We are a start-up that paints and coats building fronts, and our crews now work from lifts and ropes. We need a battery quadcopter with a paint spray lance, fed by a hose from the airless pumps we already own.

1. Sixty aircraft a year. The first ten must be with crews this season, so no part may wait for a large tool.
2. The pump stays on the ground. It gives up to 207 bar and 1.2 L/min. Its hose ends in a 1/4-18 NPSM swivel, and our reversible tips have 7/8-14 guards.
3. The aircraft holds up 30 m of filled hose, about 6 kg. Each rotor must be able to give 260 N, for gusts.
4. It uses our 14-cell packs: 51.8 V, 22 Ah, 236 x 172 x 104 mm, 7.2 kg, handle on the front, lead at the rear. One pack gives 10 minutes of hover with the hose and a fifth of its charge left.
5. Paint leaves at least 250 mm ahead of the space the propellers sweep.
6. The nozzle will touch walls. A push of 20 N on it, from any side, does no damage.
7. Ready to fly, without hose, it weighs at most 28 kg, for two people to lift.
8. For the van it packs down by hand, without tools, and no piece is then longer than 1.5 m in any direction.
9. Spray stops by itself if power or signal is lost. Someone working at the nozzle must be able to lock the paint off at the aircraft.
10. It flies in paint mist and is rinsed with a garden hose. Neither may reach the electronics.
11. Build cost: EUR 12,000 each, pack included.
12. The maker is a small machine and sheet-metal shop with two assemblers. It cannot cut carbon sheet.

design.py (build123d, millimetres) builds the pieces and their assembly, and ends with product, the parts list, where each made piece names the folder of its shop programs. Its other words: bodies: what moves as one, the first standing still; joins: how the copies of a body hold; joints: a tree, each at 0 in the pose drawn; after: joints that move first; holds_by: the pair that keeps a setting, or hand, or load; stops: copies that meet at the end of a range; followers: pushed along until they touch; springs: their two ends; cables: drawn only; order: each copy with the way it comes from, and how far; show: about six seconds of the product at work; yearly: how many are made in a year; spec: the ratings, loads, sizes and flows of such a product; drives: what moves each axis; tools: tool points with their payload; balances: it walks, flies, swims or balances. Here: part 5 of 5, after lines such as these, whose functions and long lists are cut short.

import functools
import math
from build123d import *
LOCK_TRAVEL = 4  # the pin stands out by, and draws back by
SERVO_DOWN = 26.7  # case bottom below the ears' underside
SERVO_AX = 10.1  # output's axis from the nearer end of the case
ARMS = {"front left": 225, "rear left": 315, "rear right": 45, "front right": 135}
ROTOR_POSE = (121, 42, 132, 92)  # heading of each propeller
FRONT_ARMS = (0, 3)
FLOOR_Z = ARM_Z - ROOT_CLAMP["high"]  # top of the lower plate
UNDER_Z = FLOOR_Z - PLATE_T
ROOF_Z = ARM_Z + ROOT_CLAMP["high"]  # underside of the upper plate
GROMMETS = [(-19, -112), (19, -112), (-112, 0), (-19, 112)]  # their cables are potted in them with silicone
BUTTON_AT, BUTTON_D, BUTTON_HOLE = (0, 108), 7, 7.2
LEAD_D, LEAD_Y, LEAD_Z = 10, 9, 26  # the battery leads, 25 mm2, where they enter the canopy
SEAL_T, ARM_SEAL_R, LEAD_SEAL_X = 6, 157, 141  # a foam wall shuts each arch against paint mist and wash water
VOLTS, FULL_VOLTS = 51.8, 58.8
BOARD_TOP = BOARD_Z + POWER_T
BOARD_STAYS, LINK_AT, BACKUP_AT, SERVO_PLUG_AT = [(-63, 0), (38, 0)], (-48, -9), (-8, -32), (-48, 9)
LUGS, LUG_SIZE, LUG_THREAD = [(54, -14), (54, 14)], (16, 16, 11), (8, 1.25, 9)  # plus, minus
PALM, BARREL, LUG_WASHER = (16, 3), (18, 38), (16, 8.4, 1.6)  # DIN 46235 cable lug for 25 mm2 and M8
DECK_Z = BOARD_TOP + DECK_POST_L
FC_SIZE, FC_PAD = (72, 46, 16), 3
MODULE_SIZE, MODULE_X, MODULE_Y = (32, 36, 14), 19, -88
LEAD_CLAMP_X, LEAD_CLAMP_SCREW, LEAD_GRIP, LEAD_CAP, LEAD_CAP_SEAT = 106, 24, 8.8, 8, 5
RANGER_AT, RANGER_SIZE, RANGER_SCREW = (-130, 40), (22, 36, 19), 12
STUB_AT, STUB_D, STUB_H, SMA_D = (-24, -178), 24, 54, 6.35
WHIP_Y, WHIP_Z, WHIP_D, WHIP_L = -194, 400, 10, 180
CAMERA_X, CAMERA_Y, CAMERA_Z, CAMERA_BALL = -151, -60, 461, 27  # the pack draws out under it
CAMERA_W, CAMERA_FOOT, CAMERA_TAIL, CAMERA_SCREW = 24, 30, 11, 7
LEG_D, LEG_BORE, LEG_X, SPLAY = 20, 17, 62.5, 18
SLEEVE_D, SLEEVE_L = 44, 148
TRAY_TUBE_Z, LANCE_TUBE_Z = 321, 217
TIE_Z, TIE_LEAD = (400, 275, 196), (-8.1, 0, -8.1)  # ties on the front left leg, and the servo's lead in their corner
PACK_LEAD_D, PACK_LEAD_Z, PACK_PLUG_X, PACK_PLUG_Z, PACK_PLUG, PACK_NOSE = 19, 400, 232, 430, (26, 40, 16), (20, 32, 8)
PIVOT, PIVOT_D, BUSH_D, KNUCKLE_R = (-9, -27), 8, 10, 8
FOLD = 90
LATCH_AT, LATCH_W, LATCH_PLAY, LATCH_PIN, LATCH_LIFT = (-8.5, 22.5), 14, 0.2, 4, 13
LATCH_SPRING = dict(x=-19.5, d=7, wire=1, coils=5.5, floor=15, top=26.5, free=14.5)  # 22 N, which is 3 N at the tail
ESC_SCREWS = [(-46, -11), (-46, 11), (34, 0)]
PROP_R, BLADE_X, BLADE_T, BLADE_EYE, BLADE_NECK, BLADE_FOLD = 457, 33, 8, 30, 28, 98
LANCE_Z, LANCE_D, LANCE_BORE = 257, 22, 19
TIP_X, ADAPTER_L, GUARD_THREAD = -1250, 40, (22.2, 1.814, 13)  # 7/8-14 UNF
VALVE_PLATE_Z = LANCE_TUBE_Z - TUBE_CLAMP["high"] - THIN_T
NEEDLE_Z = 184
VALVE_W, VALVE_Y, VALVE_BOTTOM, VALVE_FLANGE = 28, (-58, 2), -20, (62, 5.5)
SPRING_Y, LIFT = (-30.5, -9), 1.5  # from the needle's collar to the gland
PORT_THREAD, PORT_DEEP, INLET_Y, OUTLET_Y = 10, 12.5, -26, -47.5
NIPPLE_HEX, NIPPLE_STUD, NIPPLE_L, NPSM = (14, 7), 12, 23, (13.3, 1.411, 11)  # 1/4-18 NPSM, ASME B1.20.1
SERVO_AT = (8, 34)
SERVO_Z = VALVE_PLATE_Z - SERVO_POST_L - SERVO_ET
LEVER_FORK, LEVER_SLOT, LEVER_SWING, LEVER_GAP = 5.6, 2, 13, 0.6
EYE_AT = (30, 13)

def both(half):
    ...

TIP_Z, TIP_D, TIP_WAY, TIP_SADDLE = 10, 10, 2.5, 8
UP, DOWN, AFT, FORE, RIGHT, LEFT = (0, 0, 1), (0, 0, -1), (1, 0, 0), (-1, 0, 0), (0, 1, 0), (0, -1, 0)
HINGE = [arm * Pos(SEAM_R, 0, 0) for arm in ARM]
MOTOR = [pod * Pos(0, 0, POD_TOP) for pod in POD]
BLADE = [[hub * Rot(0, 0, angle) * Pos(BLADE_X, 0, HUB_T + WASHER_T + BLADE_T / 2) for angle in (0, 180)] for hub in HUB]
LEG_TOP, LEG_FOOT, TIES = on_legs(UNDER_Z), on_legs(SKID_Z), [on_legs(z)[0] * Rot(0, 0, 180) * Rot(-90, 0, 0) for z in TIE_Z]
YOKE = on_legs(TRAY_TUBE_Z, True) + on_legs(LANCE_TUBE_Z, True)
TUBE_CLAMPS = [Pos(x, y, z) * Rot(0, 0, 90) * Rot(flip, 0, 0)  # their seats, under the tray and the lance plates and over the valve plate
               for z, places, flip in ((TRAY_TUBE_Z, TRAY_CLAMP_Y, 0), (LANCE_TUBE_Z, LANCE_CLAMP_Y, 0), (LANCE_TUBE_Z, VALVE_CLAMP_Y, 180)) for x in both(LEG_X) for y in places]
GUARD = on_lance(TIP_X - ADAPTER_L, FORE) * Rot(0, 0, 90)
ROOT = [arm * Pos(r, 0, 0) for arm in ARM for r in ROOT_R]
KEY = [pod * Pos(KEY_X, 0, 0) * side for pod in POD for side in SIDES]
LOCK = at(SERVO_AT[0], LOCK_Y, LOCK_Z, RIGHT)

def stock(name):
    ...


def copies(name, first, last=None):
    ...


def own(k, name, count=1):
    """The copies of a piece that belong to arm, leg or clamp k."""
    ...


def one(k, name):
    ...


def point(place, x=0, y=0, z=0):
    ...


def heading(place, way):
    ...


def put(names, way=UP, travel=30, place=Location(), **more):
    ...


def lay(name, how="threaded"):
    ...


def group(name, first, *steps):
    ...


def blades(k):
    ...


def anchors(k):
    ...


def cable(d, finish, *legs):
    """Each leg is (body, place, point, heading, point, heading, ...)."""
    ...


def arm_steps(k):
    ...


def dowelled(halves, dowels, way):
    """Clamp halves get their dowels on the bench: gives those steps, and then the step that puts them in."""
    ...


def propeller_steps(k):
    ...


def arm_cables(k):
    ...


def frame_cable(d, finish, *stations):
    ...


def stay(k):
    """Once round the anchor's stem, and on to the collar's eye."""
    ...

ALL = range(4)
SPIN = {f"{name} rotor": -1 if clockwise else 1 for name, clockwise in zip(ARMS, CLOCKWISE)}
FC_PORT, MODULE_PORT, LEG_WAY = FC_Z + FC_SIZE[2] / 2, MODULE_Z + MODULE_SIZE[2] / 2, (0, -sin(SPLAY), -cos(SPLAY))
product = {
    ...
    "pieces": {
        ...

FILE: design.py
        **{name: stock(size) for size, names in {
            "ISO4762 M3x12": ("Housing screw", "Collar screw", "Hinge screw"), "ISO4762 M3x16": ("Clamp bolt", "Cover screw"), "ISO4762 M3x20": ("Board screw", "Anchor screw"),
            "ISO4762 M3x30": ("Leg bolt", "Terminal cover screw"), "ISO4762 M3x40": ("Lead clamp screw",), "ISO4762 M4x12": ("Leg pinch screw",), "ISO4762 M4x16": ("Pod screw",),
            "ISO4762 M4x20": ("Root bolt",), "ISO4762 M4x30": ("Propeller screw", "Saddle bolt", "Motor screw"),
            "ISO7380 M3x6": ("Lens screw", "Horn screw", "Earth screw"), "ISO7380 M3x8": ("Camera screw", "Deck screw", "Rangefinder screw", "Controller screw", "Servo screw", "Plate screw", "Lock screw"),
            "ISO7380 M3x10": ("Standoff screw", "Tray screw"), "ISO7380 M3x12": ("Bracket screw", "Canopy screw"), "ISO7380 M4x8": ("Socket screw", "Valve screw"),
            "ISO7380 M4x10": ("Saddle screw",), "ISO7380 M4x12": ("Root screw",), "ISO7380 M5x8": ("Fold screw",), "ISO7380 M8x12": ("Lug screw",), "ISO10642 M4x10": ("Sunk screw",),
            "TAPPING 2.2x6.5": ("Lamp board screw",), "TAPPING 2.9x6.5": ("Keeper screw",), "TAPPING 2.9x13": ("Tee screw", "Leg clamp screw"),
            "ISO7089 M3": ("Servo washer",), "ISO7089 M5": ("Fold washer",), "ISO7089 M8": ("Lug washer",),
            "ISO2338 3x6": ("Seat dowel",), "ISO2338 4x22": ("Latch pin",), "ISO2338 5x8": ("Root dowel",), "ISO4032 M1.6": ("Needle nut",),
            "ISO10511 M3": ("Board nut", "Canopy nut", "Lead clamp nut", "Bracket nut", "Leg nut", "Terminal cover nut"),
            "ISO7040 M6": ("Eye nut",)}.items() for name in names},
    },
    "bodies": {
        "frame": ["Lower plate-1"],
        **{f"{name} arm": [*(one(k, piece) for piece in ("Outer hinge", "Fold bush", "Outer tube", "Pod clamp", "Controller housing", "Thermal pad", "Speed controller", "Wire cover", "Lamp lens", "Lamp board",
                                                        "Earth screw", "Motor base", "Bearing cap", "Stator core", "Stator winding")),
                           *(copy for piece in ("Housing screw", "Cover screw", "Lamp board screw", "Lens screw", "Bearing outer ring", "Pod key", "Key nut") for copy in own(k, piece, 2)),
                           *own(k, "Hinge screw", 4)[2:], *own(k, "Hinge pin", 4)[2:], *own(k, "Key screw", 4), *own(k, "Controller screw", len(ESC_SCREWS)), *own(k, "Motor screw", 4),
                           *own(k, "Pod screw", 3), *anchors(k)] for k, name in enumerate(ARMS)},
        **{f"{name} latch": [one(k, "Latch")] for k, name in enumerate(ARMS)},
        **{f"{name} rotor": [*(one(k, piece) for piece in ("Bell", "Rotor ring", "Magnet ring", "Rotor shaft", "Wave washer", "Circlip", "Propeller hub", "Hub cap")),
                             *(copy for piece in ("Bearing inner ring", "Shim", "Blade spring", "Blade bolt") for copy in own(k, piece, 2)),
                             *own(k, "Propeller screw", 4), *own(k, "Blade washer", 4)] for k, name in enumerate(ARMS)},
        **{f"{name} blade {j + 1}": [blades(k)[j]] for k, name in enumerate(ARMS) for j in (0, 1)},
        "lever": ["Valve lever-1", "Servo horn-1", "Servo output-1", "Lever screw-1", *copies("Horn screw", 1, 2)],
        "lock": ["Lock plunger-1"],
        "needle": ["Needle-1", "Needle washer-1", *copies("Needle nut", 1, 2)],
    },
    "joins": [
        *[[copy, one(k, "Inner tube"), "clamp"] for half in ("Root seat", "Root cap") for k in ALL for copy in own(k, half, 2)],
        *[[one(k, a), one(k, b), how] for k in ALL for a, b, how in (
            ("Inner hinge", "Inner tube", "glue"), ("Outer hinge", "Outer tube", "glue"),  # bonded, and pinched by the hinge screws as well
            ("Pod clamp", "Outer tube", "clamp"), ("Fold bush", "Outer hinge", "press"), ("Latch pin", "Inner hinge", "press"),
            ("Stator core", "Motor base", "glue"), ("Magnet ring", "Rotor ring", "glue"), ("Bell", "Rotor ring", "glue"), ("Rotor shaft", "Bell", "press"),
            ("Circlip", "Rotor shaft", "snap"), ("Leg socket", "Leg", "clamp"), ("Leg pin", "Leg socket", "press"), ("Lead bush", "Inner tube", "glue"), ("Arm seal", "Inner tube", "glue"))],
        *[[ring, one(k, "Motor base"), "press"] for k in ALL for ring in own(k, "Bearing outer ring", 2)],
        *[[one(k, "Root dowel"), one(k % len(ROOT), ("Root seat", "Root cap")[k // len(ROOT)]), "press"] for k in range(2 * len(ROOT))],
        *[[one(k, "Seat dowel"), one(k, "Tube seat"), "press"] for k in range(len(TUBE_CLAMPS))],
        *[[pin, one(k, ("Inner hinge", "Outer hinge")[j // 2]), "press"] for k in ALL for j, pin in enumerate(own(k, "Hinge pin", 4))],
        *[[one(k, "Key nut"), one(k // 2, "Outer tube"), "glue"] for k in range(len(KEY))],
        ["Canopy gasket-1", "Lower plate-1", "glue"], ["Lead wall-1", "Lower plate-1", "glue"], ["Lead seal-1", "Lead wall-1", "glue"],
        ["Cross pin-1", "Lance union-1", "press"], ["Cross pin-2", "Tip adapter-1", "press"],
        *[[copy, "Power board-1", "solder"] for copy in copies("Arm socket", 1, 4)], *[[copy, "Power board-1", "press"] for copy in copies("Power lug", 1, 2)],

        *[[one(k, half), tube, "clamp"] for half in ("Outer tee", "Inner tee") for k in ALL for tube in (one(k, "Leg"), one(k // 2, "Skid"))],
        *[[one(k, half), tube, "clamp"] for half in ("Leg clamp A", "Leg clamp B") for k in range(8) for tube in (one(k % 4, "Leg"), one((0, 1, 1, 0)[k % 4], ("Upper cross tube", "Lower cross tube")[k // 4]))],
        *[[one(k, half), one(k // 2 % 2, "Upper cross tube" if k < 4 else "Lower cross tube"), "clamp"] for half in ("Tube seat", "Tube cap") for k in range(len(TUBE_CLAMPS))],
        *[[one(k, sleeve), one(k, "Skid"), "glue"] for k in (0, 1) for sleeve in ("Front sleeve", "Rear sleeve")],
        *[[one(k, "Skid plug"), one(k % 2, "Skid"), "press"] for k in ALL],  # pushed in by hand, and held by its bent ribs
        *[[copy, "Rear lance tube-1", "clamp"] for copy in copies("Saddle seat", 1, 2) + copies("Saddle cap", 1, 2)],
        *[[copy, "Front liner-1", "glue"] for copy in copies("Liner spacer", 1, 2)],
        # Pads, flight controller, receiver and radio stick by adhesive foam tape
        *[[copy, "Battery box-1", "glue"] for copy in copies("Roof pad", 1, 2) + copies("Rear pad", 1, 2)], *[["Battery strap-1", copy, "tie"] for copy in ("Battery box-1", "Battery-1")],
        ["Damping pad-1", "Deck-1", "glue"], ["Flight controller-1", "Damping pad-1", "glue"], ["Satellite receiver-1", "Upper plate-1", "glue"], ["Radio-1", "Upper plate-1", "glue"],
        ["Antenna clip-1", "Leg-2", "glue"], ["Whip antenna-1", "Antenna clip-1", "glue"], *[[copy, "Leg-1", "clamp"] for copy in copies("Cable tie", 1, len(TIES))],
        ["Battery plug-1", "Battery-1", "press"], *[[one(k, "Arm plug"), one(k, "Arm socket"), "press"] for k in ALL],  # plugged in by hand, and held by their sprung contacts
        ["Coupler plug-1", "Rear lance tube-1", "glue"], ["Coupler socket-1", "Front lance tube-1", "glue"],
        ["Stay collar-1", "Front lance tube-1", "clamp"], ["Valve seat-1", "Valve body-1", "glue"],
        ["Spray tip-1", "Tip guard-1", "press"],  # it turns half round by hand, against its saddle's friction, to clear a clog
        ["Swivel end-1", "Whip hose-1", "crimp"], ["Stud end-1", "Whip hose-1", "crimp"],
    ],
    "joints": [
        *[joint for k, (name, angle) in enumerate(ARMS.items()) for joint in (
            {"name": f"{name} latch", "type": "hinge", "on": "frame", "moves": f"{name} latch", "at": point(HINGE[k], LATCH_AT[0], 0, LATCH_AT[1]), "axis": heading(HINGE[k], LEFT), "range": [0, LATCH_LIFT]},
            {"name": f"{name} fold", "type": "hinge", "on": "frame", "moves": f"{name} arm", "at": point(HINGE[k], PIVOT[0], 0, PIVOT[1]), "axis": heading(HINGE[k], RIGHT), "range": [0, FOLD],
             "after": {f"{name} latch": LATCH_LIFT, f"{name} rotor": (angle - ROTOR_POSE[k]) % 180 - 90}, "holds_by": [one(k, "Latch"), one(k, "Outer hinge")]},
            {"name": f"{name} rotor", "type": "hinge", "on": f"{name} arm", "moves": f"{name} rotor", "at": point(MOTOR[k]), "axis": UP},
            *[{"name": f"{name} blade {j + 1}", "type": "hinge", "on": f"{name} rotor", "moves": f"{name} blade {j + 1}", "at": point(BLADE[k][j]), "axis": UP, "range": both(BLADE_FOLD),
               "holds_by": [own(k, "Blade washer", 4)[2 + j], blades(k)[j]]} for j in (0, 1)])],
        {"name": "valve lever", "type": "hinge", "on": "frame", "moves": "lever", "at": [*SERVO_AT, NEEDLE_Z], "axis": DOWN, "range": [0, LEVER_SWING]},
        {"name": "needle", "type": "slide", "on": "frame", "moves": "needle", "at": [0, 0, NEEDLE_Z], "axis": RIGHT, "range": [0, LIFT]},
        {"name": "valve lock", "type": "slide", "on": "frame", "moves": "lock", "at": point(LOCK), "axis": LEFT, "range": [0, LOCK_TRAVEL], "holds_by": ["Lock body-1", "Lock plunger-1"]},
    ],
    "stops": [
        *[stop for k, name in enumerate(ARMS) for stop in (
            *[{"joint": f"{name} fold", "at": end, "between": [one(k, "Outer hinge"), one(k, "Inner hinge")]} for end in (0, FOLD)],
            *[{"joint": f"{name} latch", "at": end, "between": [one(k, "Latch"), one(k, "Inner hinge")]} for end in (0, LATCH_LIFT)],
            *[{"joint": f"{name} blade {j + 1}", "at": end, "between": [blades(k)[j], one(k, "Propeller hub")]} for j in (0, 1) for end in both(BLADE_FOLD)])],
        {"joint": "needle", "at": 0, "between": ["Needle-1", "Valve seat-1"]}, {"joint": "needle", "at": LIFT, "between": ["Needle-1", "Gland-1"]},
    ],
    "followers": [{"joint": "needle", "between": ["Needle washer-1", "Valve lever-1"], "toward": -1}],
    "springs": [
        *[{"copy": one(k, "Latch spring"), "from": ["frame", point(HINGE[k], LATCH_SPRING["x"], 0, LATCH_SPRING["floor"])], "to": [f"{name} latch", point(HINGE[k], LATCH_SPRING["x"], 0, LATCH_SPRING["top"])]} for k, name in enumerate(ARMS)],
        {"copy": "Valve spring-1", "from": ["needle", [0, SPRING_Y[0], NEEDLE_Z]], "to": ["frame", [0, SPRING_Y[1], NEEDLE_Z]]},
    ],
    "drives": [
        *[{"joint": f"{name} rotor", "by": [one(k, "Stator core"), one(k, "Magnet ring")], "rated": 4, "peak": 11, "speed": 24000} for k, name in enumerate(ARMS)],
        {"joint": "valve lever", "by": ["Servo case-1", "Servo output-1"], "rated": 1.1, "peak": 3.2, "speed": 460},
    ],
    "tools": [{"on": "Hose eye-1", "at": [*EYE_AT, VALVE_PLATE_Z - 24], "payload_kg": 6}],
    "balances": True,
    # Rails
    #   51.8 V (58.8 V full), 80 A in hover, 131 A at the motors' rating and 460 A for seconds: battery (its protection board breaks a short), anti-spark plug (the main cut-off),
    #     two 25 mm2 leads with crimped lugs, two M8 terminals, power board (200 A steadily), four XT90 sockets, two 10 AWG leads in each arm, speed controller (120 A), three phase leads, stator.
    #   5 V, 3 A, twice, from two regulators, each behind its own fuse, suppressor and 200 V surge stopper, which holds its input under 55 V: the flight controller's two inputs, and through it receiver, radio, camera and rangefinder.
    #   7.4 V, 3 A, from a third regulator of that kind: valve servo, whose pulses pass through the power board.
    #   12 V, 0.1 A, from each speed controller: its lamp board, by a twin lead.
    # Signals
    #   A throttle and telemetry cable runs from the flight controller to each speed controller; the motors have no brakes or encoders.
    #   The power board's link also carries battery voltage. Receiver, radio, camera and rangefinder each have a cable to the flight controller.
    #   The receiver takes the heading from its two antennas, so no compass lies near the motor leads.
    #   The arming button and the radio's motor stop take the throttle pulses away and send the servo to shut; the servo is set to go there by itself when its pulses stop.
    #   Without power the valve's spring turns the servo back and shuts the needle. Before anyone touches the tip, the lock is let into the lever's notch and the pump is switched off.
    # A stiff sleeve carries each arm's leads across its fold: it is fast in the lead bush, and slides in the outer tube
    # Signal, antenna and servo cables have two to six cores, and each is drawn as one cable without its plugs
    "cables": [
        *[wire for k in ALL for wire in arm_cables(k)],
        *[frame_cable(LEAD_D, colour, (PACK_PLUG_X, LEAD_Y * side, PACK_PLUG_Z + PACK_PLUG[2] - 3), UP, (PACK_PLUG_X - 16, LEAD_Y * side, 495), (-1, 0, 1.2),
                      (150, LEAD_Y * side, FLOOR_Z + LEAD_Z), FORE, (LEAD_SEAL_X - 2, LEAD_Y * side, FLOOR_Z + LEAD_Z), FORE, (LEAD_CLAMP_X + 8, y, FLOOR_Z + LEAD_Z), FORE, (x + BARREL[1], y, FLOOR_Z + LEAD_Z), FORE)
          for side, (x, y), colour in zip((-1, 1), LUGS, ("red rubber", "black rubber"))],
        frame_cable(3, "grey rubber", (*LINK_AT, BOARD_TOP), UP, (*LINK_AT, FC_PORT - 14), UP, (-FC_SIZE[0] / 2, -5, FC_PORT), AFT),
        frame_cable(3, "grey rubber", (*BACKUP_AT, BOARD_TOP), UP, (-23, -35, DECK_Z), UP, (-10, -35, DECK_Z + 8), (1, 0, 0.4), (0, -FC_SIZE[1] / 2, FC_PORT), RIGHT),
        *[frame_cable(3, "grey rubber", (x, MODULE_Y + MODULE_SIZE[1] / 2, MODULE_PORT), RIGHT, (x, -FC_SIZE[1] / 2, FC_PORT), RIGHT) for x in both(MODULE_X)],
        frame_cable(2, "black rubber", (-MODULE_X, MODULE_Y - MODULE_SIZE[1] / 2, MODULE_PORT), LEFT, (-MODULE_X, -114, ROOF_Z), DOWN, (*GROMMETS[0], FLOOR_Z + 4), DOWN, (*GROMMETS[0], UNDER_Z - 4), DOWN,
                    (-36, -160, 470), (0, -1, -2), (-30, -170, 450), (1, -1, 0), (*STUB_AT, 470), UP, (*STUB_AT, UNDER_Z - 10), UP),
        frame_cable(2, "black rubber", (-MODULE_X - MODULE_SIZE[0] / 2, MODULE_Y, MODULE_PORT), FORE, (-52, -60, MODULE_PORT), RIGHT, (-52, 50, MODULE_PORT), RIGHT, (-24, 106, MODULE_PORT), (0.5, 1, 0), (-MODULE_X, 116, ROOF_Z), DOWN,
                    (*GROMMETS[3], FLOOR_Z + 4), DOWN, (*GROMMETS[3], UNDER_Z - 4), DOWN, (STUB_AT[0], 150, 478), RIGHT, (STUB_AT[0], -STUB_AT[1], UNDER_Z - 10), UP),
        frame_cable(2, "black rubber", (MODULE_X, MODULE_Y - MODULE_SIZE[1] / 2, MODULE_PORT), LEFT, (MODULE_X, -114, ROOF_Z), DOWN, (*GROMMETS[1], FLOOR_Z + 4), DOWN, (*GROMMETS[1], UNDER_Z - 4), DOWN,
                    (46, -160, 450), LEG_WAY, (44, -186, 412), (0, -1, -1), (LEG_X - WHIP_D / 2, WHIP_Y, WHIP_Z + 4), AFT),
        frame_cable(2.5, "black rubber", (-FC_SIZE[0] / 2, 5, FC_PORT), FORE, (-90, 2, FC_PORT - 5), (-1, 0, -0.5), (GROMMETS[2][0] - 1.5, 1, FLOOR_Z + 4), DOWN, (GROMMETS[2][0] - 1.5, 1, UNDER_Z - 4), DOWN,
                    (-135, -14, 480), (-1, -1, -0.7), (CAMERA_X - 7, CAMERA_Y + CAMERA_W / 2, CAMERA_Z), LEFT),
        frame_cable(2, "black rubber", (0, FC_SIZE[1] / 2, FC_PORT), RIGHT, (-30, 44, FC_PORT), FORE, (-90, 10, FC_PORT - 10), (-1, -0.4, -0.5), (GROMMETS[2][0] + 1.5, 1.5, FLOOR_Z + 4), DOWN, (GROMMETS[2][0] + 1.5, 1.5, UNDER_Z - 4), DOWN,
                    (-105, 22, 487), RIGHT, (RANGER_AT[0] + RANGER_SIZE[0] / 2, RANGER_AT[1] - 4, UNDER_Z - 12), FORE),
        frame_cable(2, "black rubber", (MODULE_X, FC_SIZE[1] / 2, FC_PORT), RIGHT, (6, 85, FC_PORT - 4), (-0.3, 1, -0.2), (*BUTTON_AT, UNDER_Z + 15), DOWN),
        cable(2.8, "black rubber",
              ("frame", Location(), (*SERVO_PLUG_AT, BOARD_TOP), UP, (-62, 5, 533), FORE, (-100, -2, 526), FORE, (GROMMETS[2][0], -1.8, FLOOR_Z + 4), DOWN, (GROMMETS[2][0], -1.8, UNDER_Z - 4), DOWN,
               (-122, -50, 490), (-0.2, -1, 0.2), (-126, -92, 494), (0.4, -1, -0.2), (-76, -128, 462), (1, -0.5, -0.7)),
              ("frame", TIES[0], TIE_LEAD, RIGHT), ("frame", Location(), (-45, -188, TRAY_TUBE_Z + 5), LEG_WAY), ("frame", TIES[1], TIE_LEAD, RIGHT),
              ("frame", Location(), (-45, -222, LANCE_TUBE_Z + 5), LEG_WAY), ("frame", TIES[2], TIE_LEAD, RIGHT),
              ("frame", Location(), (-48, -224, 180), (0.2, 1, 0.3), (-46, -160, 210), RIGHT, (-45, -110, 208), (0, 1, -0.3), (-38, -60, 182), (0.2, 1, -0.6), (-26, 10, 146), (0.2, 1, -0.3),
               (SERVO_AT[0] - SERVO_AX, SERVO_AT[1], SERVO_Z - SERVO_DOWN + 4), AFT)),
        *[stay(k) for k in FRONT_ARMS],  # cords, whose knots are left out
    ],
    "order": [
        {"put": ["Lower plate-1"]},
        *dowelled(copies("Root seat", 1, 8), copies("Root dowel", 1, 8), UP), put(copies("Root screw", 1, 16), DOWN, 15),
        put(copies("Leg socket", 1, 4), DOWN), put(copies("Socket screw", 1, 8) + copies("Sunk screw", 1, 8)),
        put(copies("Standoff", 1, 8)), put(copies("Standoff screw", 1, 8), DOWN, 15), put(copies("Grommet", 1, len(GROMMETS)), UP, 10),
        put("Arming button-1", DOWN), put("Button nut-1"), put("Rangefinder-1", DOWN), put(copies("Rangefinder screw", 1, 2)),
        group("camera", "Camera bracket-1", put("Camera-1", FORE), put(copies("Camera screw", 1, 2), AFT, 12)),
        *[group(f"antenna {k + 1}", one(k, "Antenna bracket"), put(one(k, "Stub antenna")), put(one(k, "Antenna nut"), DOWN)) for k in (0, 1)],
        put("@camera", DOWN), put("@antenna 1", DOWN, 70), put("@antenna 2", DOWN, 70), put(copies("Bracket screw", 1, 6)), put(copies("Bracket nut", 1, 6), DOWN, 15),
        group("power board", "Power board-1", put(copies("Arm socket", 1, 4) + copies("Power lug", 1, 2))),
        put(copies("Board spacer", 1, 7)), put("@power board", UP, 60), put(copies("Deck post", 1, 4)), put(copies("Board screw", 1, 6), DOWN, 25), put(copies("Board nut", 1, 2), UP, 15),
        put("Canopy gasket-1"), put(copies("Canopy spacer", 1, 2)), put("Lead wall-1"), put("Lead seal-1"),  # the wall is on the leads before their lugs are crimped
        put("Lead saddle-1"), put(copies("Cable lug", 1, 2)), put(copies("Lug washer", 1, 2)), put(copies("Lug screw", 1, 2)),
        put("Lead clamp-1"), put(copies("Lead clamp screw", 1, 2), UP, 45), put(copies("Lead clamp nut", 1, 2), DOWN, 15),
        put("Terminal cover-1"), put("Terminal cover screw-1", UP, 45), put("Terminal cover nut-1", DOWN, 15),
        put("Deck-1"), put(copies("Deck screw", 1, 4)), put("Damping pad-1"), put("Flight controller-1"),
        *[step for k, top in enumerate(LEG_TOP) for step in (put(one(k, "Leg"), DOWN, 40, top), put(one(k, "Leg pin"), (FORE, AFT)[k % 2], 30, top), put(one(k, "Leg pinch screw"), AFT, 15, top))],
        put("Antenna clip-1", DOWN, 420, LEG_TOP[1]),
        *[step for k, foot in enumerate(LEG_FOOT) for step in (
            put(one(k, "Inner tee"), RIGHT, 20, foot), *[put(one(k // 2, "Skid"), LEFT, 20, foot)] * (k % 2))],
        *[step for k, foot in enumerate(LEG_FOOT) for step in (put(one(k, "Outer tee"), LEFT, 20, foot), put(own(k, "Tee screw", 3), LEFT, 25, foot))],
        put(copies("Front sleeve", 1, 2), FORE, SLEEVE_L + 10), put(copies("Rear sleeve", 1, 2), AFT, SLEEVE_L + 10), put(copies("Skid plug", 1, 2), FORE), put(copies("Skid plug", 3, 4), AFT),
        *[step for level, tube in enumerate(("Upper cross tube", "Lower cross tube")) for j, (near, far) in enumerate(((4 * level, 4 * level + 3), (4 * level + 1, 4 * level + 2))) for step in (
            put([one(near, "Leg clamp A"), one(far, "Leg clamp B")], AFT, 20), put(one(j, tube), FORE, 20), put([one(near, "Leg clamp B"), one(far, "Leg clamp A")], FORE, 20),
            *[{"put": own(k, "Leg clamp screw", 3), "path": [heading(YOKE[k], (-25, 0, 0)), heading(YOKE[k], (0, -80, 0))]} for k in (near, far)])],
        *[step for k, yoke in enumerate(YOKE) for step in (put(one(k, "Leg bolt"), FORE, 35, yoke), put(one(k, "Leg nut"), AFT, 10, yoke))],

        group("valve", "Valve body-1", put("Valve seat-1", RIGHT, 50), put("Needle-1", RIGHT, 50), put("Valve spring-1", RIGHT, 80), put("Gland seal-1", RIGHT, 50),
              put("Gland-1", RIGHT, 65), put("Needle packing-1", RIGHT, 50), put("Packing nut-1", RIGHT, 50),
              put("Port seal-1", AFT), put("Outlet nipple-1", AFT), put("Port seal-2", DOWN), put("Inlet nipple-1", DOWN)),
        group("servo", "Servo case-1", put("Servo output-1", UP, 10), put("Servo horn-1", UP, 10), put("Lever screw-1", UP, 15),
              put("Valve lever-1", UP, 10), put(copies("Horn screw", 1, 2), UP, 15), put(copies("Servo post", 1, 4)),
              put(copies("Servo washer", 1, 4), DOWN, 40), put(copies("Servo screw", 5, 8), DOWN, 40)),
        group("valve plate", "Valve plate-1", put("@valve", DOWN), put(copies("Valve screw", 1, 4)), put("@servo", RIGHT, 40), put(copies("Servo screw", 1, 4)),
              put("Needle washer-1", RIGHT, 10), put("Needle nut-1", RIGHT, 10), put("Needle nut-2", RIGHT, 10), put("Hose eye-1", DOWN), put("Eye nut-1"),
              group("lock", "Lock post-1", put(["Lock body-1", "Lock plunger-1"], RIGHT, 25)), put("@lock", RIGHT, 40), put(copies("Lock screw", 1, 2))),
        *[group(f"saddle {k + 1}", one(k, "Lance plate"), put(one(k, "Saddle seat")), put(own(k, "Saddle screw", 2), DOWN, 15)) for k in (0, 1)],
        *dowelled(copies("Tube seat", 1, 8), copies("Seat dowel", 1, 8), UP), put(copies("Tube cap", 1, 8), DOWN), put(copies("Clamp bolt", 1, 16), DOWN),
        *dowelled(copies("Tube seat", 9, 12), copies("Seat dowel", 9, 12), DOWN), put(copies("Tube cap", 9, 12)), put(copies("Clamp bolt", 17, 24), UP, 40),
        put("@saddle 1"), put("@saddle 2"), put(copies("Plate screw", 1, 8)), put("@valve plate", DOWN, 60), put(copies("Plate screw", 9, 16), DOWN, 12),
        group("rear lance", "Coupler plug-1", put("Back-up ring-1", FORE, 15), put("Coupler O-ring-1", FORE, 15), put("Liner seal-1", AFT, 50), put("Rear liner-1", AFT, 50), put("Rear lance tube-1", AFT, 460),
              group("union", "Lance union-1", put("Liner seal-2", FORE, 20)), put("@union", AFT, 40), put("Cross pin-1")),
        group("front liner", "Front liner-1", put("Liner spacer-1", FORE, 660), put("Liner spacer-2", FORE, 330)),
        group("front lance", "Coupler socket-1", put("Liner seal-4", FORE, 40), put("@front liner", FORE, 40), put("Front lance tube-1", FORE, 950), put("Stay collar-1", FORE, 530), put("Collar screw-1", LEFT),
              group("adapter", "Tip adapter-1", put("Liner seal-3", AFT, 20)), put("@adapter", FORE, 40), put("Cross pin-2"), put("Tip seal-1", FORE),
              group("tip", "Tip guard-1", put("Spray tip-1", AFT, 30, GUARD), put("Tip saddle-1", DOWN, 25, GUARD)), put("@tip", FORE)),
        put("@rear lance", UP, 25), put(copies("Saddle cap", 1, 2), UP, 15), put(copies("Saddle bolt", 1, 4), UP, 65),
        put("@front lance", FORE, 35), put("Port seal-3", AFT, 35),
        put("Stud end-1", AFT, 45), put("Swivel end-1", AFT, 15), lay("Whip hose-1"),  # the hose comes with both ends on: the stud is screwed in first, then the swivel nut
        *[lay(copy, "tied") for copy in copies("Cable tie", 1, len(TIES))],

        *[step for k in ALL for step in arm_steps(k)],
        *dowelled(copies("Root cap", 1, 8), copies("Root dowel", 9, 16), UP), put(copies("Root bolt", 1, 16), UP, 40),  # run in loose, and tightened through the upper plate
        put("Upper plate-1"), put(copies("Standoff screw", 9, 16) + copies("Root screw", 17, 32)),
        put(["Satellite receiver-1", "Radio-1"]), put("Canopy-1", UP, 80), put(copies("Canopy screw", 1, 2), UP, 15), put(copies("Canopy nut", 1, 2), DOWN, 12), put("Whip antenna-1"),
        put("Battery tray-1", AFT, 280),
        group("battery box", "Battery box-1", put("Strap keeper-1"), put(copies("Keeper screw", 1, 2), DOWN, 20), put(copies("Roof pad", 1, 2), DOWN, 110), put(copies("Rear pad", 1, 2), FORE, 260)),
        put("@battery box", AFT, 280),
        put(copies("Tray screw", 1, 8), UP, 15),
        *[step for k in ALL for step in propeller_steps(k)],
        put("Battery-1", FORE, 380), lay("Battery strap-1", "tied"), put("Battery plug-1", UP, 12),
    ],
    "show": [
        {"move": {"rear left latch": LATCH_LIFT}, "seconds": 0.3},
        {"move": {"rear left fold": FOLD / 2}, "seconds": 0.7},
        {"move": {"rear left fold": 0}, "seconds": 0.7},
        {"move": {"rear left latch": 0}, "seconds": 0.3},
        {"light": True, "move": {joint: 90 * way for joint, way in SPIN.items()}, "seconds": 0.5},
        {"move": {**{joint: 270 * way for joint, way in SPIN.items()}, "valve lever": LEVER_SWING}, "seconds": 0.5, "steady": True},
        {"move": {joint: 810 * way for joint, way in SPIN.items()}, "seconds": 1.5, "steady": True},
        {"move": {**{joint: 900 * way for joint, way in SPIN.items()}, "valve lever": 0}, "seconds": 0.5},
        {"move": {"valve lock": LOCK_TRAVEL}, "seconds": 0.3},
    ],
    "spec": {
        "grams": 22400,
        "volts": VOLTS,
        "loads": [{"on": "Motor base-1", "newtons": 260, "way": UP}, {"in": "Valve body-1", "bar": 207}],  # a rotor's full thrust; the pump's pressure
        "flows": [{"of": "paint", "bar": 207, "in": [0, INLET_Y, NEEDLE_Z + VALVE_BOTTOM - NIPPLE_L + 1], "out": [TIP_X - ADAPTER_L - TIP_Z, 0, LANCE_Z], "open": {"valve lever": LEVER_SWING}, "shut": {"valve lever": 0}, "bore": 1}],
    },
}
